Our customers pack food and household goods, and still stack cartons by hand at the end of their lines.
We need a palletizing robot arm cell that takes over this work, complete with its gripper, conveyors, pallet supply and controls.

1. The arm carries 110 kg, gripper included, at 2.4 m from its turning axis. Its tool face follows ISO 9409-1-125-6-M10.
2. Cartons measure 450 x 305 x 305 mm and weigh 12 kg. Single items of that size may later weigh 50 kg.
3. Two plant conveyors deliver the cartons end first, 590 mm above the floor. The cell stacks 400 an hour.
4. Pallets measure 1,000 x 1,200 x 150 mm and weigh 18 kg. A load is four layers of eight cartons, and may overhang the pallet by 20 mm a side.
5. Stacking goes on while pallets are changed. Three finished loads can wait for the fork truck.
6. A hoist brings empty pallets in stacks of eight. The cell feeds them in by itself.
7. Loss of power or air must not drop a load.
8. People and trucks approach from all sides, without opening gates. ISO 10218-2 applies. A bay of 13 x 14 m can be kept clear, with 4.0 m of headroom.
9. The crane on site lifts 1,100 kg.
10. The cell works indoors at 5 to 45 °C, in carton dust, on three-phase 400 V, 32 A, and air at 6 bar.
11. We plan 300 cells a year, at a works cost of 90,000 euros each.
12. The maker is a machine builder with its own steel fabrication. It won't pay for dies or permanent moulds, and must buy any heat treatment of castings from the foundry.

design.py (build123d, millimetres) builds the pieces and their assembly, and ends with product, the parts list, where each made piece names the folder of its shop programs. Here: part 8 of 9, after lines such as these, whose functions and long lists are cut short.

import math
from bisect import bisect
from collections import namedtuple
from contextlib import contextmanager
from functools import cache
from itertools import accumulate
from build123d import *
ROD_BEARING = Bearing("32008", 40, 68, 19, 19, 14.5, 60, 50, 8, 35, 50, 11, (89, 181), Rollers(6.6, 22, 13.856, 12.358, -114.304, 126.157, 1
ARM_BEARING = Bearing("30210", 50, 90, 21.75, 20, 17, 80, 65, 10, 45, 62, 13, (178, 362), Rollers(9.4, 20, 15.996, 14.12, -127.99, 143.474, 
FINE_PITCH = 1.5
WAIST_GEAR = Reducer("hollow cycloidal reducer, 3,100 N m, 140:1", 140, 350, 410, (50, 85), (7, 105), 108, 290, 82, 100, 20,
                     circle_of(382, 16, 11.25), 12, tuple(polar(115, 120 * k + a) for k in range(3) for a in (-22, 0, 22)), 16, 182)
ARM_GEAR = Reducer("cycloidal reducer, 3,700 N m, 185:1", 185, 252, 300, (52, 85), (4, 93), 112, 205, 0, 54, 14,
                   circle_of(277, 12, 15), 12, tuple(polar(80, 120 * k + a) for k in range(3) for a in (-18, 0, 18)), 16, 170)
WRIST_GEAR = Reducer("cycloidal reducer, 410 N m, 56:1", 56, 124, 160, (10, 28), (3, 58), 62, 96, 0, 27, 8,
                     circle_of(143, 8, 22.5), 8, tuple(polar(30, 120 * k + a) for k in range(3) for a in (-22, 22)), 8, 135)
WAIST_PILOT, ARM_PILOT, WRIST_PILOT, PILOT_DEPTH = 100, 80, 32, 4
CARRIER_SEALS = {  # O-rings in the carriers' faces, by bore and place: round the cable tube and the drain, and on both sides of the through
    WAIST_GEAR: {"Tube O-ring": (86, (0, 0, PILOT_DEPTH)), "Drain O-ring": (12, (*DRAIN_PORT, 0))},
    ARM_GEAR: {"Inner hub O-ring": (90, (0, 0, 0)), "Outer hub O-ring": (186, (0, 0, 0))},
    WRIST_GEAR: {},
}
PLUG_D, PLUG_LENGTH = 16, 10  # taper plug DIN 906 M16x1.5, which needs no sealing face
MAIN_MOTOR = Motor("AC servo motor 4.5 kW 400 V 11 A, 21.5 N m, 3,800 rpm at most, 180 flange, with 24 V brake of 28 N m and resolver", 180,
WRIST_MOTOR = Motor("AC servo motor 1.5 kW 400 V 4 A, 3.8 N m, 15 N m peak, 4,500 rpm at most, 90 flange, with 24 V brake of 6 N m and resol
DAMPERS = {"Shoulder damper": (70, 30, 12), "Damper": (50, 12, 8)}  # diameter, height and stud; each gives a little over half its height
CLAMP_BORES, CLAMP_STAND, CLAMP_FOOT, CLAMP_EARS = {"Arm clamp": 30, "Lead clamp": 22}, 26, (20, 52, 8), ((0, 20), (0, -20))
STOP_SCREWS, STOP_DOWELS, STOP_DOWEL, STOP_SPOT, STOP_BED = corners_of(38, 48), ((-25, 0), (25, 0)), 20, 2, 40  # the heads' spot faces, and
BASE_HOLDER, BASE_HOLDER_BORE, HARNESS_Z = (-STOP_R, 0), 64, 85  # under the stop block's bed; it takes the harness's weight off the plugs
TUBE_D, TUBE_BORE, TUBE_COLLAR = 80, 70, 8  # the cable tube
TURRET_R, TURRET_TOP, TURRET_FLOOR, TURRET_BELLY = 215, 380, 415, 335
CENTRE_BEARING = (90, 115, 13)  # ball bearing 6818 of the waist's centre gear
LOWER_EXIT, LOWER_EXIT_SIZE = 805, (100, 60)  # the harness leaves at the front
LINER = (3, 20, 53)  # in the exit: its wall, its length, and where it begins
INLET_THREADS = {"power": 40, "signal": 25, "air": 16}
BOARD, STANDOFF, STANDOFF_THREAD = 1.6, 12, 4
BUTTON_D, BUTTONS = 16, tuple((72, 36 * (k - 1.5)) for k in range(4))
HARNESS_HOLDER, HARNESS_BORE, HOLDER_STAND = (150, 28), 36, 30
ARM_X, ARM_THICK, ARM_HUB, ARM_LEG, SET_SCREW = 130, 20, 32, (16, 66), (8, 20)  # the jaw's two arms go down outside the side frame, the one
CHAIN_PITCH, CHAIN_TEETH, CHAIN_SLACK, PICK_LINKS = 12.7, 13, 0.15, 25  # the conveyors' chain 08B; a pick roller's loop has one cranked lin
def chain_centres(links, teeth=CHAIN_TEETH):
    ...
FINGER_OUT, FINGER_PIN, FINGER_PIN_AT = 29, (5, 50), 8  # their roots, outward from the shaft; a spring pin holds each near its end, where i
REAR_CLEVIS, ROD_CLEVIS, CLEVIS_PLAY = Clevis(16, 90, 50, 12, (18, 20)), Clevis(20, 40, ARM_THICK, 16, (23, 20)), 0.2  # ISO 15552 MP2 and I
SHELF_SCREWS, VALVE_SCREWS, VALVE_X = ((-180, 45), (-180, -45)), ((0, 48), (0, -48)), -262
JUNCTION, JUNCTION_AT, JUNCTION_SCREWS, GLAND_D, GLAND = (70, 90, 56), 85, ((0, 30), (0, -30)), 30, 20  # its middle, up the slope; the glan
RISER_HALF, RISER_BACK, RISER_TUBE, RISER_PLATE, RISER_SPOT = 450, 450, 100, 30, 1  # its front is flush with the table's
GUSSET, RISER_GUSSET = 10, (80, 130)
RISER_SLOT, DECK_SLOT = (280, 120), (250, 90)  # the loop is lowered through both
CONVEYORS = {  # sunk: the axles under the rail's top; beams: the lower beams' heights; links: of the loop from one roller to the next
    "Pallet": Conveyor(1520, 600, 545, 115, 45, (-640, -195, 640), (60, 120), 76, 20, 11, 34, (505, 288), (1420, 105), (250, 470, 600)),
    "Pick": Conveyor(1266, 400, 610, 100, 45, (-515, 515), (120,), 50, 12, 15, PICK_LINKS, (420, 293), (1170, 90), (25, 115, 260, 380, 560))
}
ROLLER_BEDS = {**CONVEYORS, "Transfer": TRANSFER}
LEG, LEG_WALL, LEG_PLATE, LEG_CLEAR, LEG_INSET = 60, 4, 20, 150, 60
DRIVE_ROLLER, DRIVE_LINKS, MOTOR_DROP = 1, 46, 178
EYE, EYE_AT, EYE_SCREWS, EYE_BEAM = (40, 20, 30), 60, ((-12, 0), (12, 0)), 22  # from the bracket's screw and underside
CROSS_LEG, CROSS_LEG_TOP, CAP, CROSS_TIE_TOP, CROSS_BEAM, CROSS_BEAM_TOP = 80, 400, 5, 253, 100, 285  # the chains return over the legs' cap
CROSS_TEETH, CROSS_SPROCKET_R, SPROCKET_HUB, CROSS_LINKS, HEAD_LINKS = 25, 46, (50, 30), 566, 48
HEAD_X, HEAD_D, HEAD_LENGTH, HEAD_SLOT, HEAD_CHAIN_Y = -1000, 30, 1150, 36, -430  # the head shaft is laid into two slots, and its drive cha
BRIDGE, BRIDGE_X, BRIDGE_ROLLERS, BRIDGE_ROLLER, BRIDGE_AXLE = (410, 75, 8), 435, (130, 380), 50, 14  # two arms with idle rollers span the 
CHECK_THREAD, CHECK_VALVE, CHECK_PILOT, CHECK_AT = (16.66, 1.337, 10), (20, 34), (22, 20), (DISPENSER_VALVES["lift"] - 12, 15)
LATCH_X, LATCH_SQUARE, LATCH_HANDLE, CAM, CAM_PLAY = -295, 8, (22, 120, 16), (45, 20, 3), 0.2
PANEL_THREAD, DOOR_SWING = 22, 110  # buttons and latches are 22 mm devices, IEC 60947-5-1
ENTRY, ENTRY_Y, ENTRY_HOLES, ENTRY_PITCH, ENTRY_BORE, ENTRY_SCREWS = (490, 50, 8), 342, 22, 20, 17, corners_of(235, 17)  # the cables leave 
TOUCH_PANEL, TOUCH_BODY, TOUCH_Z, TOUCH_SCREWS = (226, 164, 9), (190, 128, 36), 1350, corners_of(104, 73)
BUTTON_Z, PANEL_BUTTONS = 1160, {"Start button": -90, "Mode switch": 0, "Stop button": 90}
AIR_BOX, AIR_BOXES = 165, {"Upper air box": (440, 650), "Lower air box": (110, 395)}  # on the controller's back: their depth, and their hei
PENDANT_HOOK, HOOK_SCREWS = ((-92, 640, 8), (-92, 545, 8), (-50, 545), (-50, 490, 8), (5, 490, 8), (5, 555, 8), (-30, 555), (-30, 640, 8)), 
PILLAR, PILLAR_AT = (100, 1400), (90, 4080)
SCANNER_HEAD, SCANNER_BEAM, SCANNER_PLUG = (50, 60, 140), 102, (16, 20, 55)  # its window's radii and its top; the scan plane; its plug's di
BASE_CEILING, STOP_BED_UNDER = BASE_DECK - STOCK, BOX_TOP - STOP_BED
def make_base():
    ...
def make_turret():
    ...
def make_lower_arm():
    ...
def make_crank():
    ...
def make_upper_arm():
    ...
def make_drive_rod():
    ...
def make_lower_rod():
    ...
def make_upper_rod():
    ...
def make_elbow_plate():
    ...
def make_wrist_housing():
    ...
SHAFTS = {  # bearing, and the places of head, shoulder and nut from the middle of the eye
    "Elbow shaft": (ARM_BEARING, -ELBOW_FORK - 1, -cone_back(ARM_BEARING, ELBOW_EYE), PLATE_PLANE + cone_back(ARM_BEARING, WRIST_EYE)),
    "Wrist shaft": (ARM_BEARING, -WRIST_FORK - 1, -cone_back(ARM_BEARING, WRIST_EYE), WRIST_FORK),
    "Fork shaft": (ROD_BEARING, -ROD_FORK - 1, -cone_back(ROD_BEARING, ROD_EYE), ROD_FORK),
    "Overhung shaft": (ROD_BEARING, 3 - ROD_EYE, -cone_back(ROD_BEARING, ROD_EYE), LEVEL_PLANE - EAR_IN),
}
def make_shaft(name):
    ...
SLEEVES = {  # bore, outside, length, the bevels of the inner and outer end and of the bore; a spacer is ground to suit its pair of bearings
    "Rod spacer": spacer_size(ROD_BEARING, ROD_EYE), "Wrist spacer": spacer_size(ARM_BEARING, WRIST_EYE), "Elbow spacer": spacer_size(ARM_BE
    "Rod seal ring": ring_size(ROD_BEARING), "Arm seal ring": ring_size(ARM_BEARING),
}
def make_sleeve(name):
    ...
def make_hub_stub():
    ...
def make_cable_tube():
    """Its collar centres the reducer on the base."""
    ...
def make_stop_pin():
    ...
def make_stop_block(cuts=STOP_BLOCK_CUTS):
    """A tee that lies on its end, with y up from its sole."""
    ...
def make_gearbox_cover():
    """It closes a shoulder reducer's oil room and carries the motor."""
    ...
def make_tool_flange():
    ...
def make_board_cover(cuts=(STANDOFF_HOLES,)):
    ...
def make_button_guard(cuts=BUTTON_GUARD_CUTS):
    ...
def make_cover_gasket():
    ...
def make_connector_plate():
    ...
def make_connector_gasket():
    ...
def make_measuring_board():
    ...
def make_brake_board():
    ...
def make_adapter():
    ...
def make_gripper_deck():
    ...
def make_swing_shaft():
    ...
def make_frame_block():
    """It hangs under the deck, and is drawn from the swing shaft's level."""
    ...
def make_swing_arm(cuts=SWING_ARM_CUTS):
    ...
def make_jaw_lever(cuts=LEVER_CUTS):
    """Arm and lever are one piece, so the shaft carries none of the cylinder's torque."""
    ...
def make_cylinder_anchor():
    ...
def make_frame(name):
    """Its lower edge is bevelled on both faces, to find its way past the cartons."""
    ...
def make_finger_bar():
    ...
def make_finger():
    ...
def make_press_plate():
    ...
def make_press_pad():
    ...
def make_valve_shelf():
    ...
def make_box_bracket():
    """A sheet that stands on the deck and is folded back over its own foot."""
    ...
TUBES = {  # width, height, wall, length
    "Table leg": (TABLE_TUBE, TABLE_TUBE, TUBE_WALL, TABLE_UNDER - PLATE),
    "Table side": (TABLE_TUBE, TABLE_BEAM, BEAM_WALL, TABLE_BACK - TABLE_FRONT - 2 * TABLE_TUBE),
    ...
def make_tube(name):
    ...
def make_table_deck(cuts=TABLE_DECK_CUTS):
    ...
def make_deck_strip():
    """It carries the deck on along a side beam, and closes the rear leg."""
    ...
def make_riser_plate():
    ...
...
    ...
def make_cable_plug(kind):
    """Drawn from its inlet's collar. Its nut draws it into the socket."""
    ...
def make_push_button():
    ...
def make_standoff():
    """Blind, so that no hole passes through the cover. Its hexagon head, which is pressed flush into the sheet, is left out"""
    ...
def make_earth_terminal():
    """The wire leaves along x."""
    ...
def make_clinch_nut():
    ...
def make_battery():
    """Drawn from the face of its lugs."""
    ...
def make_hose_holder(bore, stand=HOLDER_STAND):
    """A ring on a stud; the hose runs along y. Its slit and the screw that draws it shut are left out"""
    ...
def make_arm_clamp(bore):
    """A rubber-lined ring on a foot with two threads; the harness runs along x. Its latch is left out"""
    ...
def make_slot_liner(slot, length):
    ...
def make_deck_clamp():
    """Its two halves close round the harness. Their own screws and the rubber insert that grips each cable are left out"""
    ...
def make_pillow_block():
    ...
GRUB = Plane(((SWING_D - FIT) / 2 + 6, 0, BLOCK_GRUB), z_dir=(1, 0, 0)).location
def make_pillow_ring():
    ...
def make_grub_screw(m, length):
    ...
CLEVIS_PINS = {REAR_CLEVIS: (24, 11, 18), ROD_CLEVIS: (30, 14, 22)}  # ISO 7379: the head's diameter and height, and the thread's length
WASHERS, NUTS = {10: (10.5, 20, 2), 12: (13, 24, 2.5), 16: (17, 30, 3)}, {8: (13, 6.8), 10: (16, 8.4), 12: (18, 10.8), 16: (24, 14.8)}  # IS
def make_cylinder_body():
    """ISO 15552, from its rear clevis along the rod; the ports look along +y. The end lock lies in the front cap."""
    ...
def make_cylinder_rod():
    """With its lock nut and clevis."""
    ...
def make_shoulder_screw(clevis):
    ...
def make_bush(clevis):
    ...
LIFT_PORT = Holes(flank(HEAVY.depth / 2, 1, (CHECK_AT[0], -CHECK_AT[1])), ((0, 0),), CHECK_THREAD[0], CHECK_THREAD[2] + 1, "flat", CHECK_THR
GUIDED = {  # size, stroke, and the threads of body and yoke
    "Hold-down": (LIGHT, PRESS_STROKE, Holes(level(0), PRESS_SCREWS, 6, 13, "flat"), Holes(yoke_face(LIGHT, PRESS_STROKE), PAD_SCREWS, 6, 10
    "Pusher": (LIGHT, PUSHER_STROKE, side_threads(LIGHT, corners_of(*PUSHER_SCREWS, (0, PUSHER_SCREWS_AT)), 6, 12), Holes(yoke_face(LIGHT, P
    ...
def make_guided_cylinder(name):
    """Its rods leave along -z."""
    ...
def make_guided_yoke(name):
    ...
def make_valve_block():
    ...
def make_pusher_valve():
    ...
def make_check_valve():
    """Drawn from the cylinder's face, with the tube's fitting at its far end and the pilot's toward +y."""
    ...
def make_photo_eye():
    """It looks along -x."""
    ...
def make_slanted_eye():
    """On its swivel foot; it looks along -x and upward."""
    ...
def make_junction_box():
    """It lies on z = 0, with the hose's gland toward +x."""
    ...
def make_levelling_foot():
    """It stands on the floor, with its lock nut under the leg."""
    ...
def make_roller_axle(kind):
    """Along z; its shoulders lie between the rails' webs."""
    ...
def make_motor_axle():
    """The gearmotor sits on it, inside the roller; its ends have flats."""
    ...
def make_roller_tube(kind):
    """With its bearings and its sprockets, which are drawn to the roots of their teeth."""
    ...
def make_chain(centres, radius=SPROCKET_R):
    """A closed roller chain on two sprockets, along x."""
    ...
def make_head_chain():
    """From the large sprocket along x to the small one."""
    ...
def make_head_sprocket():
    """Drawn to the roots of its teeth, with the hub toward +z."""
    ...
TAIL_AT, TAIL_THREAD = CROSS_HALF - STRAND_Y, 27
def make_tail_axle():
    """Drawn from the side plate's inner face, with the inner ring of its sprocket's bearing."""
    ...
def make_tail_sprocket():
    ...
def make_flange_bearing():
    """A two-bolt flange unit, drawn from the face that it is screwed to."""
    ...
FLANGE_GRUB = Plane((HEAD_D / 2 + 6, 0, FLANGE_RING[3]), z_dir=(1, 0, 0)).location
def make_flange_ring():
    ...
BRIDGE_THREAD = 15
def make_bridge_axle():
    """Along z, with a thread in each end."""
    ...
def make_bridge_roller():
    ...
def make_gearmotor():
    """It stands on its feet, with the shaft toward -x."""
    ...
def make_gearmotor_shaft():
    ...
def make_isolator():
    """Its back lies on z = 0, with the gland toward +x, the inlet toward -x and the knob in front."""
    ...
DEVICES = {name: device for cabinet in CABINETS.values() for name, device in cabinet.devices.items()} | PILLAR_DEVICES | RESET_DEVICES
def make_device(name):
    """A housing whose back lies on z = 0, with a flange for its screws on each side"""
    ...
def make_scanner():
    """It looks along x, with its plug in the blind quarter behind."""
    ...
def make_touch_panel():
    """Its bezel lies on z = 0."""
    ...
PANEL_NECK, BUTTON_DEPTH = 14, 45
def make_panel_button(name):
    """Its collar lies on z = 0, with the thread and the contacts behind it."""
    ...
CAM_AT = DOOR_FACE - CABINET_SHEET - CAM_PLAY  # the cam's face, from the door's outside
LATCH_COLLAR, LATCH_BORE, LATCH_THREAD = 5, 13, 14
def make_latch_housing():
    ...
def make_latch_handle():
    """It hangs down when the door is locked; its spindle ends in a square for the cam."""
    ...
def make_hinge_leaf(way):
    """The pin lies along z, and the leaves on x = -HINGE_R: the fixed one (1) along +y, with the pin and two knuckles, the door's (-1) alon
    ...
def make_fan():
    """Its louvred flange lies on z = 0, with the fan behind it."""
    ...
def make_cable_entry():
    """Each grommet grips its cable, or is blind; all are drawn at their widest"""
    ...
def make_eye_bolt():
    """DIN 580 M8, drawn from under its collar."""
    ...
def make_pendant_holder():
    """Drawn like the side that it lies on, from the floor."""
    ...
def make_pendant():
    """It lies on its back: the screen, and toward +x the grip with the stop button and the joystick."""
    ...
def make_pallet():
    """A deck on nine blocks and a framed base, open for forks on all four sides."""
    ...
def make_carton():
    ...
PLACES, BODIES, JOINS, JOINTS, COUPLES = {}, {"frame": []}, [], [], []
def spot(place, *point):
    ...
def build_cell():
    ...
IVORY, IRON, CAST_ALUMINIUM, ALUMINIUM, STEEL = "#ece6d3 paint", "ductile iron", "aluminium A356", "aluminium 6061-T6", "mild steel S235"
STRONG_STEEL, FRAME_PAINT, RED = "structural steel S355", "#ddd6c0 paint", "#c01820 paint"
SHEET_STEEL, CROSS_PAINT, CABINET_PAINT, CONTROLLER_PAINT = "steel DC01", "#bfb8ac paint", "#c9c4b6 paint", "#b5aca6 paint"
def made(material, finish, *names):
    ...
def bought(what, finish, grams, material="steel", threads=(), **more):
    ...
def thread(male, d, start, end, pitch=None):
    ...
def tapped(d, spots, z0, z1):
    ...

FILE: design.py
def reducer_parts(size, gear, *grams):
    names = ("reducer case", "reducer bearing", "reducer carrier", "cycloid disc", "eccentric shaft", "input gear")
    parts = {f"{size} {part}": bought(gear.name, IVORY if part == names[0] else "ground steel", g, "alloy steel, hardened") for part, g in zip(names, grams)}
    if gear is not ARM_GEAR:
        parts[f"{size} reducer carrier"]["threads"] = tapped(gear.out_m, gear.out_holes, 0, gear_levels(gear)[0] - 1)
    if gear is WRIST_GEAR:
        parts[f"{size} reducer carrier"]["threads"].append(thread(False, PLUG_D, (0, 0, -PILOT_DEPTH), (0, 0, gear_levels(gear)[0]), FINE_PITCH))
    parts |= {name: {"bought": f"ORING {bore}x3"} for name, (bore, _) in CARRIER_SEALS[gear].items()}
    return {**parts, f"{size} reducer O-ring": {"bought": f"ORING {gear.body + 2}x3"}}


def motor_parts(size, motor):
    shares = {"housing": (0.22, IVORY, "aluminium"), "cover": (0.03, IVORY, "aluminium"), "stator": (0.38, "copper", "electrical steel and copper"), "rotor": (0.22, "steel", "steel with magnets"),
              "brake": (0.11, "blackened steel", "steel"), "resolver": (0.015, "brass", "steel and copper"), "bearing": (0.0125, "ground steel", "bearing steel 100Cr6")}
    parts = {f"{size} motor {part}": bought(motor.name, finish, share * motor.grams, material) for part, (share, finish, material) in shares.items()}
    parts[f"{size} motor cover"]["threads"] = [thread(True, d, spot(at), spot(at, 0, 0, SOCKET), 1) for at, (d, *_) in zip(motor_sockets(motor), PLUGS.values())]
    parts[f"{size} motor rotor"]["threads"] = tapped(motor.tip, [(0, 0)], -motor.shaft_length, 2 * motor.tip + 2 - motor.shaft_length)
    for kind, (d, *_) in PLUGS.items():
        parts[f"{size} {kind} plug"] = bought(f"keyed M{d} {kind} plug, {'angled' if motor is MAIN_MOTOR else 'straight'}", "nickel", 3 * d, "zinc", [thread(False, d, (0, 0, 0), (0, 0, SOCKET), 1)])
    return {**parts, f"{size} motor O-ring": {"bought": f"ORING {motor_o_ring(motor):g}x3"}}


def pivot_parts(size, bearing):
    name = f"taper roller bearing {bearing.name}, {bearing.bore} x {bearing.od} x {bearing.width}"
    return {
        f"{size} bearing cup": bought(name, "ground steel", bearing.grams[0], "bearing steel 100Cr6"),
        f"{size} bearing cone": bought(name, "ground steel", bearing.grams[1], "bearing steel 100Cr6"),
        f"{size} lip seal": bought(f"rotary shaft seal {bearing.land} x {bearing.od} x {bearing.seal}, NBR", "black rubber", bearing.od / 2, "rubber NBR"),
        f"{size} sealing cap": bought(f"sealing cap VK {bearing.od} x {bearing.seal}, NBR on steel", IVORY, bearing.od / 2, "rubber NBR"),
        f"{size} slotted nut": bought(f"self-locking slotted nut GUK {bearing.thread // 5}, M{bearing.thread}x1.5, with polyamide insert", IVORY, bearing.thread * 2.5,
                                      threads=[thread(False, bearing.thread, (0, 0, 0), (0, 0, bearing.nut_width), FINE_PITCH)]),
    }


def conveyor_parts(kind, line):
    parts = {f"{kind} chain": bought(f"roller chain 08B-1, {line.links} links", "blackened steel", 9 * line.links)}
    for piece, sprocket in ((f"{kind} roller", "double"), (f"{kind} drive roller", "triple")):
        roller = f"conveyor roller {line.roller} x {2 * line.half}, galvanised, on ball bearings and a spring-loaded axle, with {sprocket} sprocket 08B, {CHAIN_TEETH} teeth"
        parts |= {piece: bought(roller, "zinc steel", 7.8e-3 * make_roller_tube(kind).volume), f"{piece} axle": bought(roller, "zinc steel", 7.8e-3 * make_roller_axle(kind).volume)}
    return parts


def threads_of(holes):
    return [thread(False, holes.d, spot(holes.plane.location, *at, 0), spot(holes.plane.location, *at, -holes.depth), holes.fine) for at in holes.spots]


def guided_parts(name, what, finish="#55555a paint"):
    *_, body_threads, yoke_threads = GUIDED[name]
    return {f"{name} cylinder": bought(what, finish, 2.6e-3 * make_guided_cylinder(name).volume, "aluminium", threads_of(body_threads) + threads_of(LIFT_PORT) * (name == "Lift")),
            f"{name} yoke": bought(what, "chrome", 7.8e-3 * make_guided_yoke(name).volume, "steel C45", threads_of(yoke_threads))}


# Cap screws are of class 12.9, and go in with medium thread locker; the earth screws go in dry.
CAP_SCREWS = ((3, 5), (4, 8), (4, 12), (5, 25), (5, 40), (6, 12), (6, 16), (6, 20), (6, 25), (8, 20), (8, 25), (8, 30), (8, 35), (10, 16), (10, 30), (10, 35), (10, 40), (10, 50),
              (12, 25), (12, 35), (12, 50), (12, 55), (12, 75), (16, 20), (16, 65), (16, 140))
LOCK_NUTS = {16: (19, 3), 22: (27, 3.5), 25: (30, 3.5), 40: (46, 5)}  # across flats, height
JAW_CYLINDER = "ISO air cylinder 80 x 50 with rear clevis, rod clevis and reed switches, 3016 N at 6 bar; a sprung end lock holds the rod out against 5000 N until air retracts it"
HOLD_DOWN = "guided air cylinder 32 x 75 with reed switches, 483 N at 6 bar"
PUSHER = "guided air cylinder 32 x 320 with reed switches, 160 N at 2 bar"
LIFT = "guided air cylinder 80 x 340 with three reed switches, 3016 N at 6 bar"
FORK_CYLINDER = "guided air cylinder 80 x 80 with reed switches, 1005 N at 2 bar"
POP_UP = "guided air cylinder 80 x 40 with reed switches, 3016 N at 6 bar"
MOTOR_ROLLER = "motor roller 76 x 1200 with built-in gearmotor 0.12 kW 400 V 0.4 A, 50 rpm, axle 20 with flats 14, and double sprocket 08B, 13 teeth"
IDLE_ROLLER = "conveyor roller 50 x 870, galvanised, on ball bearings, axle with threads M8"
TAIL_SPROCKET = "idler sprocket 08B, 25 teeth, on a sealed ball bearing, axle with thread M12"
FLANGE_UNIT = "two-bolt flange bearing UCFL206, shaft 30, bolts 117 apart, with grub screws"
LATCH, DOOR_HINGE = "quarter-turn latch M22 with handle, square 8, and a detent at both ends", "screw-on hinge 46 x 60, with a stop at 110 degrees"
GEARMOTOR = "foot-mounted helical gearmotor 0.37 kW 400 V 1 A, 70 rpm, with spring-applied brake and sprocket 08B, 13 teeth"
PILLOW_BLOCK = "pillow block UCP205, shaft 25, 36.5 high, bolts 105 apart, with grub screws"

def parts_list():
    pieces = {
        **made(IRON, IVORY, "Base", "Turret", "Lower arm", "Crank", "Upper arm", "Drive rod", "Lower levelling rod", "Upper levelling rod", "Gearbox cover"),
        **made(CAST_ALUMINIUM, IVORY, "Elbow plate", "Wrist housing"),
        **made("alloy steel 42CrMo4", IVORY, *SHAFTS, "Stop pin"),
        **made("steel C45", "steel", *SLEEVES, "Hub stub", "Swing shaft"),
        **made("steel C45", "blackened steel", "Tool flange"),
        **made(STEEL, "zinc steel", "Cable tube", "Pallet fork"),
        **made(STRONG_STEEL, IVORY, "Stop block"),
        **made("steel DC01", IVORY, "Board cover", "Connector plate"),
        **made("rubber NBR", "black rubber", "Cover gasket", "Connector gasket", "Hold-down pad"),
        **made("FR4", "green", "Measuring board", "Brake board"),
        **made(ALUMINIUM, "anodised aluminium", "Adapter", "Gripper deck", "Jaw lever", "Swing arm", "Cylinder anchor", "Side frame", "Finger bar", "Hold-down plate", "Valve shelf"),
        **made(ALUMINIUM, "anodised aluminium", "Button guard", "Fixed frame", "Frame block", "Pusher mount", "Pusher plate", "Lift plate"),
        **made("aluminium 5052-H32", "anodised aluminium", "Box bracket"),
        **made("alloy steel 42CrMo4", "nickel", "Finger"),
        **made(STEEL, FRAME_PAINT, *TUBES, "Table deck", "Deck strip", "Table foot", "Riser plate", "Riser gusset"),
        **made(STEEL, FRAME_PAINT, "Leg plate", "End plate", "End cover", "Motor plate", "Carton stop", "Pallet stop", "Cylinder plate", "Magazine funnel", *(f"{kind} side rail" for kind in ROLLER_BEDS)),
        **made(STEEL, CROSS_PAINT, "Head plate", "Tail plate", "Chain track", "Cross leg", "Cross leg cap", "Cross leg plate", "Cross tie", "Cross long beam", "Bridge arm", "Pop-up seat", "Transfer bed"),
        **made("steel C45", "steel", "Head shaft"),
        **made(SHEET_STEEL, CABINET_PAINT, *PANS),
        **made(SHEET_STEEL, CONTROLLER_PAINT, *(name for name in PANS if name.startswith("Controller")), *AIR_BOXES),
        **made(STEEL, CABINET_PAINT, "Cabinet runner", "Roof post", "Signal pillar", "Pillar cap"),
        **made(STEEL, "zinc steel", "Latch cam", "Eye bracket", "Scanner foot"),
        **made(STEEL, RED, "Guide bracket", "Pallet guide", "Transfer guide", "Transfer chain cover", "Sensor strip", *(f"{kind} chain {part}" for kind in CONVEYORS for part in ("guard", "cover"))),
        "Pick guide bracket": made(STEEL, FRAME_PAINT, "Guide bracket")["Guide bracket"],
        **{name: part for kind, line in CONVEYORS.items() for name, part in conveyor_parts(kind, line).items()},
        "Drive chain": bought(f"roller chain 08B-1, {DRIVE_LINKS} links", "blackened steel", 9 * DRIVE_LINKS),
        "Gearmotor": bought(GEARMOTOR, "black paint", 14500, "aluminium and steel"),
        "Gearmotor shaft": bought(GEARMOTOR, "steel", 520),
        "Motor isolator": bought("isolator switch IP65 with mains inlet, 400 V 16 A, three poles and earth, and three 24 V sensor ports in a compartment of their own", "#b9bcbc plastic", 320, "PC"),
        "Photo-eye": bought("photo-eye with background suppression, 24 V DC 30 mA, PNP, M8 plug", "black plastic", 35, "ABS", tapped(4, EYE_SCREWS, 0, 6)),
        "Slanted photo-eye": bought("photo-eye with background suppression on a swivel foot, set to 200 mm, 24 V DC 30 mA, PNP, M8 plug", "black plastic", 45, "ABS", tapped(4, EYE_SCREWS, 0, 6)),
        "Pusher valve": bought("5/2 solenoid valve G1/8, 24 V DC 3 W, on a base with 2 bar regulator, supply plug and sensor ports", "#2b3f8c plastic", 420, "aluminium"),
        "Dispenser valve": bought("5/3 solenoid valve G1/8, centre closed, 24 V DC 3 W, on a base with regulator, supply plug, sensor ports and an outlet for a pilot valve", "#2b3f8c plastic", 450, "aluminium"),
        "Pilot valve": bought("5/2 solenoid valve G1/8 with spring return, 24 V DC 3 W, on a base with supply plug; the port that has air at rest is plugged", "#2b3f8c plastic", 420, "aluminium"),
        "Check valve": bought("pilot-operated check valve G3/8, 10 bar, with manual vent and fittings for 6 mm tubes", "nickel", 90, "brass",
                              [thread(True, CHECK_THREAD[0], (0, 0, 0), (0, 0, -CHECK_THREAD[2]), CHECK_THREAD[1])]),
        **guided_parts("Pusher", PUSHER, "anodised aluminium"), **guided_parts("Hold-down", HOLD_DOWN), **guided_parts("Lift", LIFT), **guided_parts("Fork", FORK_CYLINDER), **guided_parts("Pop-up", POP_UP),
        "Motor roller": bought(MOTOR_ROLLER, "zinc steel", 5400), "Motor roller axle": bought(MOTOR_ROLLER, "zinc steel", 7200),
        "Bridge roller": bought(IDLE_ROLLER, "zinc steel", 1800),
        "Bridge axle": bought(IDLE_ROLLER, "zinc steel", 1050, threads=[thread(False, 8, (0, 0, way * BRIDGE_X), (0, 0, way * (BRIDGE_X - BRIDGE_THREAD))) for way in (1, -1)]),
        "Cross chain": bought(f"roller chain 08B-1, {CROSS_LINKS} links", "blackened steel", 9 * CROSS_LINKS),
        "Head chain": bought(f"roller chain 08B-1, {HEAD_LINKS} links", "blackened steel", 9 * HEAD_LINKS),
        "Head sprocket": bought(f"sprocket 08B, {CROSS_TEETH} teeth, bore 30, hub cross-drilled 5", "blackened steel", 780, "steel C45"),
        "Tail sprocket": bought(TAIL_SPROCKET, "blackened steel", 590), "Tail axle": bought(TAIL_SPROCKET, "zinc steel", 140, threads=tapped(12, [(0, 0)], 0, TAIL_THREAD)),
        "Flange bearing": bought(FLANGE_UNIT, "#2c2c2a paint", 720, "cast iron"),
        "Flange bearing ring": bought(FLANGE_UNIT, "bright steel", 210, "bearing steel 100Cr6", [thread(False, 6, spot(FLANGE_GRUB, 0, 0, 0), spot(FLANGE_GRUB, 0, 0, -6))]),
        **{name: bought(device.what, device.finish, device.grams, "PC-ABS V0") for name, device in DEVICES.items()},
        "Safety scanner": bought(f"safety laser scanner, IEC 61496 type 3, PL d, 270 degrees, protective field 6.25 m at 50 mm resolution, 80 ms, scan plane {SCANNER_BEAM} high, two OSSDs, 24 V DC 17 W, M12 plug",
                                 "#d8b31c paint", 2000, "aluminium"),
        "Touch panel": bought("touch panel 7 inch, 24 V DC 10 W, front IP65", "#4a4038 plastic", 750, "PC-ABS V0", tapped(4, TOUCH_SCREWS, 0, 7)),
        **{name: bought(f"{what}, 22 mm, 24 V 3 A", finish, 45, "PA6", [thread(True, PANEL_THREAD, (0, 0, 0), (0, 0, -PANEL_NECK), FINE_PITCH)]) for name, (what, finish) in zip(PANEL_BUTTONS, (
            ("lit push button, normally open", "white plastic"), ("lockable selector switch, two positions, two channels", "black plastic"), ("emergency stop button, two channels, turn to release", "#c01820 plastic")))},
        "Latch housing": bought(LATCH, "chrome", 45, "zinc", [thread(True, PANEL_THREAD, (0, 0, 0), (0, 0, -PANEL_NECK), FINE_PITCH)]),
        "Latch handle": bought(LATCH, "chrome", 160, "zinc", tapped(6, [(0, 0)], CAM_AT - CAM[2] + 0.2, CAM_AT - CAM[2] + 0.2 + LATCH_THREAD)),
        "Hinge frame leaf": bought(DOOR_HINGE, CABINET_PAINT, 40), "Hinge door leaf": bought(DOOR_HINGE, CABINET_PAINT, 28),
        "Filter fan": bought("filter fan 120 x 38, 24 V 6 W, with louvre and mat", "#4a4640 plastic", 380, "PC-ABS V0"),
        "Cable entry": bought(f"cable entry plate with {ENTRY_HOLES} strain-relieving grommets, for cables of 4 to 17", "black plastic", 160, "PA6"),
        "Mains inlet": bought("bulkhead mains connector M40, three phases, neutral and earth, 400 V 32 A", "nickel", 200, "brass", [thread(True, INLET_THREADS["power"], (0, 0, 0), (0, 0, -14), FINE_PITCH)]),
        "Eye bolt": bought("lifting eye bolt DIN 580 M8", "zinc steel", 55, threads=[thread(True, 8, (0, 0, 0), (0, 0, -13))]),
        "Pendant holder": bought("holder for the teach pendant and its cable, two threads M4", "#2a1c18 plastic", 90, "PA6", tapped(4, HOOK_SCREWS, 0, -7)),
        "Teach pendant": bought("teach pendant with touch screen, joystick, enabling switch and two-channel stop button, 24 V 10 W", "#2e2a28 plastic", 1300, "PC-ABS"),
        "Levelling foot": bought("levelling foot 90 with stud M16 and lock nut", "zinc steel", 900, threads=[thread(True, 16, (0, 0, 40), (0, 0, LEG_CLEAR + 20))]),
        "Pallet": bought("plastic pallet 1200 x 1000 x 150", "#1565b0 plastic", 18000, "HDPE", prop=True),
        "Carton": bought("carton 450 x 305 x 305, filled", "#c28b52 paint", 12000, "card", prop=True),
        **reducer_parts("Waist", WAIST_GEAR, 22800, 2100, 34500, 6200, 1500, 440),
        **reducer_parts("Shoulder", ARM_GEAR, 12200, 1250, 19000, 3250, 800, 340),
        **reducer_parts("Wrist", WRIST_GEAR, 2300, 190, 2450, 350, 100, 200),
        "Waist centre gear": bought(WAIST_GEAR.name, "ground steel", 7500, "alloy steel, hardened"),
        **motor_parts("Main", MAIN_MOTOR), **motor_parts("Wrist", WRIST_MOTOR), **pivot_parts("Rod", ROD_BEARING), **pivot_parts("Arm", ARM_BEARING),
        "Centre bearing outer ring": bought("ball bearing 6818, 90 x 115 x 13", "ground steel", 150, "bearing steel 100Cr6"),
        "Centre bearing inner ring": bought("ball bearing 6818, 90 x 115 x 13", "ground steel", 130, "bearing steel 100Cr6"),
        "Hub bearing outer ring": bought("sealed spherical roller bearing BS2-2211-2RS, 55 x 100 x 31", "ground steel", 410, "bearing steel 100Cr6"),
        "Hub bearing inner ring": bought("sealed spherical roller bearing BS2-2211-2RS, 55 x 100 x 31", "ground steel", 590, "bearing steel 100Cr6"),
        "Tube seal": bought("rotary shaft seal 80 x 100 x 10, NBR", "black rubber", 55, "rubber NBR"),
        "Oil plug": bought("taper-threaded oil plug M16x1.5 to DIN 906, coated with sealant", "blackened steel", 12.3, threads=[thread(True, PLUG_D, (0, 0, 0), (0, 0, -PLUG_LENGTH), FINE_PITCH)]),
        "Buffer": bought("polyurethane stop buffer 30 x 20, stud M8", "black rubber", 28, "TPU on steel", [thread(True, 8, (0, 0, 0), (0, 0, -18))]),
        **{name: bought(f"polyurethane stop damper {d} x {height}, 95 Shore A, stud M{m}", "black rubber", 2e-3 * make_damper(name).volume, "TPU on steel", [thread(True, m, (0, 0, 0), (0, 0, -2 * m))])
           for name, (d, height, m) in DAMPERS.items()},
        **{name: bought(f"rubber-lined cable clamp {bore} on a foot, two threads M5", "black plastic", bore + 5, "PA6", tapped(5, CLAMP_EARS, 0, CLAMP_FOOT[2])) for name, bore in CLAMP_BORES.items()},
        "Slot liner": bought("oval edge liner 100 x 60 x 20, polyurethane", "black rubber", 18, "TPU"),
        "Riser liner": bought("edge liner strip 30 x 3, polyurethane, cut to length", "black rubber", 74, "TPU"),
        "Deck clamp": bought("split flange cable clamp 64, with a strain-relieving rubber insert for 14 cables of 5 to 12", "black plastic", 220, "PA6"),
        "Turret holder": bought("cable clamp 36 on a stand, with stud M8", "black plastic", 55, "PA6", [thread(True, 8, (0, 0, 0), (0, 0, -14))]),
        "Harness holder": bought("cable clamp 36 with stud M8", "black plastic", 40, "PA6", [thread(True, 8, (0, 0, 0), (0, 0, -14))]),
        "Base holder": bought("cable clamp 64 on a stand, with stud M8", "black plastic", 95, "PA6", [thread(True, 8, (0, 0, 0), (0, 0, -14))]),
        "Earth terminal": bought("bare ring terminal 6 mm2, M6", "tin", 2.1, "copper, tinned"),
        "Hose holder": bought("cable clamp 36 with stud M8", "black plastic", 40, "PA6", [thread(True, 8, (0, 0, 0), (0, 0, -14))]),
        **{f"{kind.capitalize()} inlet": bought(what, "nickel", 5 * d, "brass", [thread(True, d, (0, 0, 0), (0, 0, -14), 1.5), *[thread(True, d, (0, 0, INLET_FLOOR), (0, 0, INLET_MOUTH), 1.5)] * (kind != "air")])
           for (kind, d), what in zip(INLET_THREADS.items(), (
            "bulkhead power connector M40, 16 poles with earth, 630 V 23 A", "bulkhead signal connector M25, 19 poles", "bulkhead air fitting M16 for 12 mm hose"))},
        **{f"{kind.capitalize()} cable plug": bought(f"keyed {kind} cable plug M{d} with coupling nut", "nickel", d * d / 6, "zinc", [thread(False, d, (0, 0, INLET_MOUTH / 2), (0, 0, INLET_MOUTH), 1.5)])
           for kind, d in INLET_THREADS.items() if kind != "air"},
        **{f"Lock nut M{m}": bought(f"hex lock nut M{m}x1.5", "nickel", m * m / 100, "brass", [thread(False, m, (0, 0, 0), (0, 0, high), 1.5)]) for m, (_, high) in LOCK_NUTS.items()},
        "Brake button": bought("sealed brake release button M16, normally open, 24 V 3 A", "stainless steel", 16, "stainless steel 304", [thread(True, BUTTON_D, (0, 0, 0), (0, 0, -15), 1.5)]),
        "Standoff": bought(f"blind clinch standoff M3, {STANDOFF} long, for a hole of 4.2", "zinc steel", 1.1, threads=tapped(3, [(0, 0)], 0, STANDOFF_THREAD)),
        "Clinch nut": {"bought": "CLINCH M6"},
        "Battery": bought("lithium primary backup battery pack 7.2 V 2.6 Ah with fuse, protection diodes and plug", "blue plastic", 60, "ABS"),
        "Pillow block": bought(PILLOW_BLOCK, "grey paint", 690, "cast iron"),
        "Pillow block ring": bought(PILLOW_BLOCK, "bright steel", 110, "bearing steel 100Cr6", [thread(False, 6, spot(GRUB, 0, 0, -2), spot(GRUB, 0, 0, -6))]),
        "Grub screw": {"bought": "ISO4026 M6x6"},
        "Jaw cylinder": bought(JAW_CYLINDER, "anodised aluminium", 2900, "aluminium"),
        "Jaw piston": bought(JAW_CYLINDER, "chrome", 1500, "steel C45"),
        "Valve block": bought("manifold with two 5/2 two-coil solenoid valves on pilot-operated check valves, G1/8, 24 V DC 3 W, and a pressure switch", "#3c3c40 paint", 850, "aluminium", tapped(6, VALVE_SCREWS, 0, 12)),
        "Junction box": bought("junction box IP65 with terminals, air manifold and hose gland", "#5b87a6 plastic", 260, "PC", tapped(6, JUNCTION_SCREWS, 0, 11)),
        **{f"{end} clevis pin": bought(f"shoulder screw {clevis.pin} x {clevis.width}, M{clevis.thread}, ISO 7379, 12.9", "blackened steel", 7.85e-3 * make_shoulder_screw(clevis).volume,
                                       threads=[thread(True, clevis.thread, (0, 0, 0), (0, 0, -CLEVIS_PINS[clevis][2]))]) for end, clevis in (("Rear", REAR_CLEVIS), ("Rod", ROD_CLEVIS))},
        "Anchor bush": bought("wrapped composite bush 16 x 18 x 20", "tin", 8, "steel with bronze and PTFE"),
        "Lever bush": bought("wrapped composite bush 20 x 23 x 20", "tin", 15.2, "steel with bronze and PTFE"),
        "Spring pin": bought("slotted spring pin ISO 8752 5 x 50", "blackened steel", 4.8, "spring steel"),
        "Set screw": {"bought": "ISO4026 M8x20"},
        "Flange dowel": {"bought": "ISO2338 10x20"},
        "Guide sleeve": bought("locating pin, round, head 25 g6 x 15, shank 25 m6 x 15, hardened", "ground steel", 114),
        "Relieved guide pin": bought("locating pin, diamond, head 25 g6 x 15, shank 25 m6 x 15, hardened", "ground steel", 95),
        "Carrier dowel": {"bought": "ISO2338 8x20"},
        "Stop dowel": {"bought": "ISO2338 20x40"},
        "Nut M6": {"bought": "ISO4032 M6"},
        **{f"Nut M{m}": {"bought": f"ISO4032 M{m}"} for m in NUTS},
        "Toothed washer": bought("toothed lock washer DIN 6798 A, 6.4 x 11 x 0.7", "zinc steel", 0.4, "spring steel"),
        "Button screw": {"bought": "ISO7380 M6x12"},
        "Base bolt": {"bought": "ISO4017 M24x75"},
        **{f"Washer M{m}": {"bought": f"ISO7089 M{m}"} for m in WASHERS},
        "Washer M24": {"bought": "ISO7089 M24"},
        **{f"Screw M{m}x{length}": {"bought": f"ISO4762 M{m}x{length}", **({"finish": IVORY} if m == 12 else {})} for m, length in CAP_SCREWS},
    }
    for name, (bearing, _, _, clamp) in SHAFTS.items():
        pieces[name]["threads"] = [thread(True, bearing.thread, (0, 0, clamp), (0, 0, clamp + bearing.nut_width + 3), FINE_PITCH)]
    return pieces


def copies(piece, shape):
    return [place * shape for place in PLACES[piece]]


if __name__ == "__main__":
    order = build_cell()
    assembly = Compound(children=[
        *copies("Base", make_base()),  # Base
        *copies("Turret", make_turret()),  # Turret
        *copies("Lower arm", make_lower_arm()),  # Lower arm
        *copies("Crank", make_crank()),  # Crank
        *copies("Upper arm", make_upper_arm()),  # Upper arm
        *copies("Drive rod", make_drive_rod()),  # Drive rod
        *copies("Lower levelling rod", make_lower_rod()),  # Lower levelling rod
        *copies("Upper levelling rod", make_upper_rod()),  # Upper levelling rod
        *copies("Gearbox cover", make_gearbox_cover()),  # Gearbox cover
        *copies("Elbow plate", make_elbow_plate()),  # Elbow plate
        *copies("Wrist housing", make_wrist_housing()),  # Wrist housing
        *copies("Elbow shaft", make_shaft("Elbow shaft")),  # Elbow shaft
        *copies("Wrist shaft", make_shaft("Wrist shaft")),  # Wrist shaft
        *copies("Fork shaft", make_shaft("Fork shaft")),  # Fork shaft
        *copies("Overhung shaft", make_shaft("Overhung shaft")),  # Overhung shaft
        *copies("Stop pin", make_stop_pin()),  # Stop pin
        *copies("Rod spacer", make_sleeve("Rod spacer")),  # Rod spacer
        *copies("Wrist spacer", make_sleeve("Wrist spacer")),  # Wrist spacer
        *copies("Elbow spacer", make_sleeve("Elbow spacer")),  # Elbow spacer
        *copies("Rod seal ring", make_sleeve("Rod seal ring")),  # Rod seal ring
        *copies("Arm seal ring", make_sleeve("Arm seal ring")),  # Arm seal ring
        *copies("Hub stub", make_hub_stub()),  # Hub stub
        *copies("Swing shaft", make_swing_shaft()),  # Swing shaft
        *copies("Tool flange", make_tool_flange()),  # Tool flange
        *copies("Cable tube", make_cable_tube()),  # Cable tube
        *copies("Jaw lever", make_jaw_lever()),  # Jaw lever
        *copies("Stop block", make_stop_block()),  # Stop block
        *copies("Board cover", make_board_cover()),  # Board cover
        *copies("Button guard", make_button_guard()),  # Button guard
        *copies("Connector plate", make_connector_plate()),  # Connector plate
        *copies("Cover gasket", make_cover_gasket()),  # Cover gasket
        *copies("Connector gasket", make_connector_gasket()),  # Connector gasket
        *copies("Hold-down pad", make_press_pad()),  # Hold-down pad
        *copies("Measuring board", make_measuring_board()),  # Measuring board
        *copies("Brake board", make_brake_board()),  # Brake board
        *copies("Adapter", make_adapter()),  # Adapter
        *copies("Gripper deck", make_gripper_deck()),  # Gripper deck
        *copies("Swing arm", make_swing_arm()),  # Swing arm
        *copies("Cylinder anchor", make_cylinder_anchor()),  # Cylinder anchor
        *copies("Side frame", make_frame("Side frame")),  # Side frame
        *copies("Fixed frame", make_frame("Fixed frame")),  # Fixed frame
        *copies("Frame block", make_frame_block()),  # Frame block
        *copies("Finger bar", make_finger_bar()),  # Finger bar
        *copies("Hold-down plate", make_press_plate()),  # Hold-down plate
        *copies("Valve shelf", make_valve_shelf()),  # Valve shelf
        *copies("Box bracket", make_box_bracket()),  # Box bracket
        *copies("Finger", make_finger()),  # Finger
        *copies("Table leg", make_tube("Table leg")),  # Table leg
        *copies("Table side", make_tube("Table side")),  # Table side
        *copies("Table beam", make_tube("Table beam")),  # Table beam
        *copies("Riser leg", make_tube("Riser leg")),  # Riser leg
        *copies("Riser beam", make_tube("Riser beam")),  # Riser beam
        *copies("Pallet leg", make_tube("Pallet leg")),  # Pallet leg
        *copies("Pallet cross beam", make_tube("Pallet cross beam")),  # Pallet cross beam
        *copies("Pallet end beam", make_tube("Pallet end beam")),  # Pallet end beam
        *copies("Pallet guide", make_tube("Pallet guide")),  # Pallet guide
        *copies("Pallet long beam", make_tube("Pallet long beam")),  # Pallet long beam
        *copies("Pallet short beam", make_tube("Pallet short beam")),  # Pallet short beam
        *copies("Pick leg", make_tube("Pick leg")),  # Pick leg
        *copies("Pick cross beam", make_tube("Pick cross beam")),  # Pick cross beam
        *copies("Pick end beam", make_tube("Pick end beam")),  # Pick end beam
        *copies("Pick guide", make_tube("Pick guide")),  # Pick guide
        *copies("Pick fence", make_tube("Pick fence")),  # Pick fence
        *copies("Seat post", make_tube("Seat post")),  # Seat post
        *copies("Seat beam", make_tube("Seat beam")),  # Seat beam
        *copies("Pick long beam", make_tube("Pick long beam")),  # Pick long beam
        *copies("Magazine post", make_tube("Magazine post")),  # Magazine post
        *copies("Magazine guide", make_tube("Magazine guide")),  # Magazine guide
        *copies("Magazine top beam", make_tube("Magazine top beam")),  # Magazine top beam
        *copies("Magazine top side", make_tube("Magazine top side")),  # Magazine top side
        *copies("Magazine shelf beam", make_tube("Magazine shelf beam")),  # Magazine shelf beam
        *copies("Magazine shelf side", make_tube("Magazine shelf side")),  # Magazine shelf side
        *copies("Magazine brace", make_tube("Magazine brace")),  # Magazine brace
        *copies("Magazine funnel", make_funnel()),  # Magazine funnel
        *copies("Cylinder plate", make_cylinder_plate()),  # Cylinder plate
        *copies("Lift plate", make_lift_plate()),  # Lift plate
        *copies("Pallet fork", make_pallet_fork()),  # Pallet fork
        *copies("Table deck", make_table_deck()),  # Table deck
        *copies("Deck strip", make_deck_strip()),  # Deck strip
        *copies("Table foot", make_table_foot()),  # Table foot
        *copies("Riser plate", make_riser_plate()),  # Riser plate
        *copies("Riser gusset", make_gusset(RISER_GUSSET)),  # Riser gusset
        *copies("Leg plate", make_leg_plate()),  # Leg plate
        *copies("Motor plate", make_motor_plate()),  # Motor plate
        *copies("Carton stop", make_carton_stop()),  # Carton stop
        *copies("Pallet stop", make_pallet_stop()),  # Pallet stop
        *copies("End plate", make_end_plate()),  # End plate
        *copies("End cover", make_end_cover()),  # End cover
        *copies("Sensor strip", make_sensor_strip()),  # Sensor strip
        *copies("Pusher mount", make_pusher_mount()),  # Pusher mount
        *copies("Pusher plate", make_pusher_plate()),  # Pusher plate
        *copies("Pallet side rail", make_side_rail("Pallet")),  # Pallet side rail
        *copies("Pick side rail", make_side_rail("Pick")),  # Pick side rail
        *copies("Guide bracket", make_guide_bracket()),  # Guide bracket
        *copies("Pick guide bracket", make_guide_bracket()),  # Pick guide bracket
        *copies("Pallet chain guard", make_chain_guard("Pallet")),  # Pallet chain guard
        *copies("Pallet chain cover", make_chain_cover("Pallet")),  # Pallet chain cover
        *copies("Pick chain guard", make_chain_guard("Pick")),  # Pick chain guard
        *copies("Pick chain cover", make_chain_cover("Pick")),  # Pick chain cover
        *copies("Table brace", make_tube("Table brace")),  # Table brace
        *copies("Riser side", make_tube("Riser side")),  # Riser side
        *copies("Pick post", make_tube("Pick post")),  # Pick post
        *copies("Pick upper beam", make_tube("Pick upper beam")),  # Pick upper beam
        *copies("Transfer guide", make_tube("Transfer guide")),  # Transfer guide

        *copies("Cross leg", make_tube("Cross leg")),  # Cross leg
        *copies("Cross tie", make_tube("Cross tie")),  # Cross tie
        *copies("Cross long beam", make_tube("Cross long beam")),  # Cross long beam
        *copies("Chain track", make_tube("Chain track")),  # Chain track
        *copies("Cabinet runner", make_tube("Cabinet runner")),  # Cabinet runner
        *copies("Roof post", make_tube("Roof post")),  # Roof post
        *copies("Signal pillar", make_tube("Signal pillar")),  # Signal pillar
        *copies("Cabinet side", make_pan("Cabinet side")),  # Cabinet side
        *copies("Cabinet back", make_pan("Cabinet back")),  # Cabinet back
        *copies("Cabinet top", make_pan("Cabinet top")),  # Cabinet top
        *copies("Cabinet door", make_pan("Cabinet door")),  # Cabinet door
        *copies("Cabinet device plate", make_pan("Cabinet device plate")),  # Cabinet device plate
        *copies("Controller side", make_pan("Controller side")),  # Controller side
        *copies("Controller back", make_pan("Controller back")),  # Controller back
        *copies("Controller top", make_pan("Controller top")),  # Controller top
        *copies("Controller door", make_pan("Controller door")),  # Controller door
        *copies("Controller device plate", make_pan("Controller device plate")),  # Controller device plate
        *copies("Upper air box", make_pan("Upper air box")),  # Upper air box
        *copies("Lower air box", make_pan("Lower air box")),  # Lower air box
        *copies("Cabinet floor", make_pan("Cabinet floor")),  # Cabinet floor
        *copies("Cabinet roof", make_pan("Cabinet roof")),  # Cabinet roof
        *copies("Controller top rail", make_pan("Controller top rail")),  # Controller top rail
        *copies("Eye bracket", make_pan("Eye bracket")),  # Eye bracket
        *copies("Head plate", make_head_plate()),  # Head plate
        *copies("Tail plate", make_tail_plate()),  # Tail plate
        *copies("Cross leg cap", make_cap(CROSS_LEG, LEG_WALL)),  # Cross leg cap
        *copies("Pillar cap", make_cap(PILLAR[0], LEG_WALL)),  # Pillar cap
        *copies("Scanner foot", make_scanner_foot()),  # Scanner foot
        *copies("Cross leg plate", make_leg_plate(leg=CROSS_LEG)),  # Cross leg plate
        *copies("Bridge arm", make_bridge_arm()),  # Bridge arm
        *copies("Head shaft", make_head_shaft()),  # Head shaft
        *copies("Pop-up seat", make_pop_up_seat()),  # Pop-up seat
        *copies("Transfer bed", make_transfer_bed()),  # Transfer bed
        *copies("Transfer side rail", make_side_rail("Transfer")),  # Transfer side rail
        *copies("Transfer chain cover", make_chain_cover("Transfer")),  # Transfer chain cover
        *copies("Latch cam", make_latch_cam()),  # Latch cam
        *copies("Pallet roller", make_roller_tube("Pallet")),  # Pallet roller
        *copies("Pallet roller axle", make_roller_axle("Pallet")),  # Pallet roller axle
        *copies("Pallet drive roller", make_roller_tube("Pallet")),  # Pallet drive roller
        *copies("Pallet drive roller axle", make_roller_axle("Pallet")),  # Pallet drive roller axle
        *copies("Pallet chain", make_chain(chain_centres(PALLET_LINE.links))),  # Pallet chain
        *copies("Pick roller", make_roller_tube("Pick")),  # Pick roller
        *copies("Pick roller axle", make_roller_axle("Pick")),  # Pick roller axle
        *copies("Pick drive roller", make_roller_tube("Pick")),  # Pick drive roller
        *copies("Pick drive roller axle", make_roller_axle("Pick")),  # Pick drive roller axle
        *copies("Pick chain", make_chain(chain_centres(PICK_LINE.links))),  # Pick chain
        *copies("Drive chain", make_chain(chain_centres(DRIVE_LINKS))),  # Drive chain
        *copies("Gearmotor", make_gearmotor()),  # Gearmotor
        *copies("Gearmotor shaft", make_gearmotor_shaft()),  # Gearmotor shaft
        *copies("Motor isolator", make_isolator()),  # Motor isolator
        *copies("Photo-eye", make_photo_eye()),  # Photo-eye
        *copies("Slanted photo-eye", make_slanted_eye()),  # Slanted photo-eye
        *copies("Pusher cylinder", make_guided_cylinder("Pusher")),  # Pusher cylinder
        *copies("Pusher yoke", make_guided_yoke("Pusher")),  # Pusher yoke
        *copies("Pusher valve", make_pusher_valve()),  # Pusher valve
        *copies("Dispenser valve", make_pusher_valve()),  # Dispenser valve
        *copies("Pilot valve", make_pusher_valve()),  # Pilot valve
        *copies("Check valve", make_check_valve()),  # Check valve
        *copies("Lift cylinder", make_guided_cylinder("Lift")),  # Lift cylinder
        *copies("Lift yoke", make_guided_yoke("Lift")),  # Lift yoke
        *copies("Fork cylinder", make_guided_cylinder("Fork")),  # Fork cylinder
        *copies("Fork yoke", make_guided_yoke("Fork")),  # Fork yoke
        *copies("Pop-up cylinder", make_guided_cylinder("Pop-up")),  # Pop-up cylinder
        *copies("Pop-up yoke", make_guided_yoke("Pop-up")),  # Pop-up yoke
        *copies("Motor roller", make_roller_tube("Pallet")),  # Motor roller
        *copies("Motor roller axle", make_motor_axle()),  # Motor roller axle
        *copies("Bridge roller", make_bridge_roller()),  # Bridge roller
        *copies("Bridge axle", make_bridge_axle()),  # Bridge axle
        *copies("Cross chain", make_chain(TAIL_X - HEAD_X, CROSS_SPROCKET_R)),  # Cross chain
        *copies("Head chain", make_head_chain()),  # Head chain
        *copies("Head sprocket", make_head_sprocket()),  # Head sprocket
        *copies("Tail sprocket", make_tail_sprocket()),  # Tail sprocket
        *copies("Tail axle", make_tail_axle()),  # Tail axle
        *copies("Flange bearing", make_flange_bearing()),  # Flange bearing
        *copies("Flange bearing ring", make_flange_ring()),  # Flange bearing ring
        *copies("Terminal strip", make_device("Terminal strip")),  # Terminal strip
        *copies("Main switch", make_device("Main switch")),  # Main switch
        *copies("Starter row", make_device("Starter row")),  # Starter row
        *copies("Power supply", make_device("Power supply")),  # Power supply
        *copies("Safety contactors", make_device("Safety contactors")),  # Safety contactors
        *copies("Safety controller", make_device("Safety controller")),  # Safety controller
        *copies("Safety scanner", make_scanner()),  # Safety scanner
        *copies("Cell controller", make_device("Cell controller")),  # Cell controller
        *copies("Contactor unit", make_device("Contactor unit")),  # Contactor unit
        *copies("Drive unit", make_device("Drive unit")),  # Drive unit
        *copies("Robot computer", make_device("Robot computer")),  # Robot computer
        *copies("Release button", make_device("Release button")),  # Release button
        *copies("Operator station", make_device("Operator station")),  # Operator station
        *copies("Signal lamp", make_device("Signal lamp")),  # Signal lamp
        *copies("Touch panel", make_touch_panel()),  # Touch panel
        *copies("Start button", make_panel_button("Start button")),  # Start button
        *copies("Mode switch", make_panel_button("Mode switch")),  # Mode switch
        *copies("Stop button", make_panel_button("Stop button")),  # Stop button
        *copies("Latch housing", make_latch_housing()),  # Latch housing
        *copies("Latch handle", make_latch_handle()),  # Latch handle
        *copies("Hinge frame leaf", make_hinge_leaf(1)),  # Hinge frame leaf
        *copies("Hinge door leaf", make_hinge_leaf(-1)),  # Hinge door leaf
        *copies("Filter fan", make_fan()),  # Filter fan
        *copies("Cable entry", make_cable_entry()),  # Cable entry
        *copies("Mains inlet", make_inlet("power")),  # Mains inlet
        *copies("Eye bolt", make_eye_bolt()),  # Eye bolt
        *copies("Pendant holder", make_pendant_holder()),  # Pendant holder
        *copies("Teach pendant", make_pendant()),  # Teach pendant
        *copies("Levelling foot", make_levelling_foot()),  # Levelling foot
        *copies("Pallet", make_pallet()),  # Pallet
        *copies("Carton", make_carton()),  # Carton
        *copies("Waist reducer case", make_reducer_case(WAIST_GEAR)),  # Waist reducer case
        *copies("Waist reducer bearing", make_main_bearing(WAIST_GEAR)),  # Waist reducer bearing
        *copies("Waist reducer carrier", make_reducer_carrier(WAIST_GEAR, WAIST_PILOT)),  # Waist reducer carrier
        *copies("Waist cycloid disc", make_cycloid_disc(WAIST_GEAR)),  # Waist cycloid disc
        *copies("Waist eccentric shaft", make_eccentric_shaft(WAIST_GEAR)),  # Waist eccentric shaft
        *copies("Waist input gear", make_input_gear(WAIST_GEAR, MAIN_MOTOR)),  # Waist input gear
        *copies("Tube O-ring", make_o_ring(CARRIER_SEALS[WAIST_GEAR]["Tube O-ring"][0])),  # Tube O-ring
        *copies("Drain O-ring", make_o_ring(CARRIER_SEALS[WAIST_GEAR]["Drain O-ring"][0])),  # Drain O-ring
        *copies("Waist reducer O-ring", make_o_ring(WAIST_GEAR.body + 2)),  # Waist reducer O-ring
        *copies("Shoulder reducer case", make_reducer_case(ARM_GEAR)),  # Shoulder reducer case
        *copies("Shoulder reducer bearing", make_main_bearing(ARM_GEAR)),  # Shoulder reducer bearing
        *copies("Shoulder reducer carrier", make_reducer_carrier(ARM_GEAR, ARM_PILOT)),  # Shoulder reducer carrier
        *copies("Shoulder cycloid disc", make_cycloid_disc(ARM_GEAR)),  # Shoulder cycloid disc
        *copies("Shoulder eccentric shaft", make_eccentric_shaft(ARM_GEAR)),  # Shoulder eccentric shaft
        *copies("Shoulder input gear", make_input_gear(ARM_GEAR, MAIN_MOTOR)),  # Shoulder input gear
        *copies("Inner hub O-ring", make_o_ring(CARRIER_SEALS[ARM_GEAR]["Inner hub O-ring"][0])),  # Inner hub O-ring
        *copies("Outer hub O-ring", make_o_ring(CARRIER_SEALS[ARM_GEAR]["Outer hub O-ring"][0])),  # Outer hub O-ring
        *copies("Shoulder reducer O-ring", make_o_ring(ARM_GEAR.body + 2)),  # Shoulder reducer O-ring
        *copies("Wrist reducer case", make_reducer_case(WRIST_GEAR)),  # Wrist reducer case
        *copies("Wrist reducer bearing", make_main_bearing(WRIST_GEAR)),  # Wrist reducer bearing
        *copies("Wrist reducer carrier", make_reducer_carrier(WRIST_GEAR, WRIST_PILOT)),  # Wrist reducer carrier
        *copies("Wrist cycloid disc", make_cycloid_disc(WRIST_GEAR)),  # Wrist cycloid disc
        *copies("Wrist eccentric shaft", make_eccentric_shaft(WRIST_GEAR)),  # Wrist eccentric shaft
        *copies("Wrist input gear", make_input_gear(WRIST_GEAR, WRIST_MOTOR)),  # Wrist input gear
        *copies("Wrist reducer O-ring", make_o_ring(WRIST_GEAR.body + 2)),  # Wrist reducer O-ring
        *copies("Waist centre gear", make_centre_gear()),  # Waist centre gear
        *copies("Main motor housing", make_motor_housing(MAIN_MOTOR)),  # Main motor housing
        *copies("Main motor cover", make_motor_cover(MAIN_MOTOR)),  # Main motor cover
        *copies("Main motor stator", make_motor_stator(MAIN_MOTOR)),  # Main motor stator
        *copies("Main motor rotor", make_motor_rotor(MAIN_MOTOR)),  # Main motor rotor
        *copies("Main motor brake", make_motor_brake(MAIN_MOTOR)),  # Main motor brake
        *copies("Main motor resolver", make_motor_resolver(MAIN_MOTOR)),  # Main motor resolver
        *copies("Main motor bearing", make_motor_bearing(MAIN_MOTOR)),  # Main motor bearing
        *copies("Main power plug", make_plug("power", True)),  # Main power plug
        *copies("Main resolver plug", make_plug("resolver", True)),  # Main resolver plug
        *copies("Main motor O-ring", make_o_ring(motor_o_ring(MAIN_MOTOR))),  # Main motor O-ring
        *copies("Wrist motor housing", make_motor_housing(WRIST_MOTOR)),  # Wrist motor housing
        *copies("Wrist motor cover", make_motor_cover(WRIST_MOTOR)),  # Wrist motor cover
        *copies("Wrist motor stator", make_motor_stator(WRIST_MOTOR)),  # Wrist motor stator
        *copies("Wrist motor rotor", make_motor_rotor(WRIST_MOTOR)),  # Wrist motor rotor
        *copies("Wrist motor brake", make_motor_brake(WRIST_MOTOR)),  # Wrist motor brake
        *copies("Wrist motor resolver", make_motor_resolver(WRIST_MOTOR)),  # Wrist motor resolver
        *copies("Wrist motor bearing", make_motor_bearing(WRIST_MOTOR)),  # Wrist motor bearing
        *copies("Wrist power plug", make_plug("power")),  # Wrist power plug
        *copies("Wrist resolver plug", make_plug("resolver")),  # Wrist resolver plug
        *copies("Wrist motor O-ring", make_o_ring(motor_o_ring(WRIST_MOTOR))),  # Wrist motor O-ring
        *copies("Rod bearing cup", make_cup(ROD_BEARING)),  # Rod bearing cup
        *copies("Rod bearing cone", make_cone(ROD_BEARING)),  # Rod bearing cone
        *copies("Rod lip seal", make_lip_seal(ROD_BEARING.land, ROD_BEARING.od, ROD_BEARING.seal)),  # Rod lip seal
        *copies("Rod sealing cap", make_sealing_cap(ROD_BEARING)),  # Rod sealing cap
        *copies("Rod slotted nut", make_slotted_nut(ROD_BEARING)),  # Rod slotted nut
        *copies("Arm bearing cup", make_cup(ARM_BEARING)),  # Arm bearing cup
        *copies("Arm bearing cone", make_cone(ARM_BEARING)),  # Arm bearing cone
        *copies("Arm lip seal", make_lip_seal(ARM_BEARING.land, ARM_BEARING.od, ARM_BEARING.seal)),  # Arm lip seal
        *copies("Arm sealing cap", make_sealing_cap(ARM_BEARING)),  # Arm sealing cap
        *copies("Arm slotted nut", make_slotted_nut(ARM_BEARING)),  # Arm slotted nut
        *copies("Centre bearing outer ring", make_ball_ring(CENTRE_BEARING, True)),  # Centre bearing outer ring
        *copies("Centre bearing inner ring", make_ball_ring(CENTRE_BEARING, False)),  # Centre bearing inner ring
        *copies("Hub bearing outer ring", make_hub_ring(True)),  # Hub bearing outer ring
        *copies("Hub bearing inner ring", make_hub_ring(False)),  # Hub bearing inner ring
        *copies("Tube seal", make_lip_seal(TUBE_D, 100, 10)),  # Tube seal
        *copies("Oil plug", make_oil_plug()),  # Oil plug
        *copies("Buffer", make_buffer()),  # Buffer
        *copies("Damper", make_damper("Damper")),  # Damper
        *copies("Shoulder damper", make_damper("Shoulder damper")),  # Shoulder damper
        *copies("Arm clamp", make_arm_clamp(CLAMP_BORES["Arm clamp"])),  # Arm clamp
        *copies("Lead clamp", make_arm_clamp(CLAMP_BORES["Lead clamp"])),  # Lead clamp
        *copies("Slot liner", make_slot_liner(LOWER_EXIT_SIZE, LINER[1])),  # Slot liner
        *copies("Riser liner", make_slot_liner(RISER_SLOT, RISER_PLATE)),  # Riser liner
        *copies("Turret holder", make_hose_holder(HARNESS_BORE, TURRET_FLOOR - TURRET_TOP + HOLDER_STAND)),  # Turret holder
        *copies("Harness holder", make_hose_holder(HARNESS_BORE)),  # Harness holder
        *copies("Base holder", make_hose_holder(BASE_HOLDER_BORE, STOP_BED_UNDER - HARNESS_Z)),  # Base holder
        *copies("Deck clamp", make_deck_clamp()),  # Deck clamp
        *copies("Earth terminal", make_earth_terminal()),  # Earth terminal
        *copies("Hose holder", make_hose_holder(HARNESS_BORE)),  # Hose holder
        *copies("Power inlet", make_inlet("power")),  # Power inlet
        *copies("Signal inlet", make_inlet("signal")),  # Signal inlet
        *copies("Air inlet", make_inlet("air")),  # Air inlet
        *copies("Power cable plug", make_cable_plug("power")),  # Power cable plug
        *copies("Signal cable plug", make_cable_plug("signal")),  # Signal cable plug
        *copies("Lock nut M16", make_nut(16, *LOCK_NUTS[16])),  # Lock nut M16
        *copies("Lock nut M22", make_nut(22, *LOCK_NUTS[22])),  # Lock nut M22
        *copies("Lock nut M25", make_nut(25, *LOCK_NUTS[25])),  # Lock nut M25
        *copies("Lock nut M40", make_nut(40, *LOCK_NUTS[40])),  # Lock nut M40
        *copies("Brake button", make_push_button()),  # Brake button
        *copies("Standoff", make_standoff()),  # Standoff
        *copies("Clinch nut", make_clinch_nut()),  # Clinch nut
        *copies("Battery", make_battery()),  # Battery
        *copies("Pillow block", make_pillow_block()),  # Pillow block
        *copies("Pillow block ring", make_pillow_ring()),  # Pillow block ring
        *copies("Grub screw", make_grub_screw(6, 6)),  # Grub screw
        *copies("Set screw", make_grub_screw(*SET_SCREW)),  # Set screw
        *copies("Jaw cylinder", make_cylinder_body()),  # Jaw cylinder
        *copies("Jaw piston", make_cylinder_rod()),  # Jaw piston
        *copies("Hold-down cylinder", make_guided_cylinder("Hold-down")),  # Hold-down cylinder
        *copies("Hold-down yoke", make_guided_yoke("Hold-down")),  # Hold-down yoke
        *copies("Valve block", make_valve_block()),  # Valve block
        *copies("Junction box", make_junction_box()),  # Junction box
        *copies("Rear clevis pin", make_shoulder_screw(REAR_CLEVIS)),  # Rear clevis pin
        *copies("Rod clevis pin", make_shoulder_screw(ROD_CLEVIS)),  # Rod clevis pin
        *copies("Anchor bush", make_bush(REAR_CLEVIS)),  # Anchor bush
        *copies("Lever bush", make_bush(ROD_CLEVIS)),  # Lever bush
        *copies("Spring pin", make_pin(*FINGER_PIN)),  # Spring pin
        *copies("Flange dowel", make_pin(10, 20)),  # Flange dowel
        *copies("Guide sleeve", make_guide_pin(False)),  # Guide sleeve
        *copies("Relieved guide pin", make_guide_pin(True)),  # Relieved guide pin
        *copies("Carrier dowel", make_pin(8, 20)),  # Carrier dowel
        *copies("Stop dowel", make_pin(STOP_DOWEL, 40)),  # Stop dowel
        *copies("Nut M6", make_nut(6, 10, 5.2)),  # Nut M6
        *copies("Nut M8", make_nut(8, *NUTS[8])),  # Nut M8
        *copies("Nut M10", make_nut(10, *NUTS[10])),  # Nut M10
        *copies("Nut M12", make_nut(12, *NUTS[12])),  # Nut M12
        *copies("Nut M16", make_nut(16, *NUTS[16])),  # Nut M16
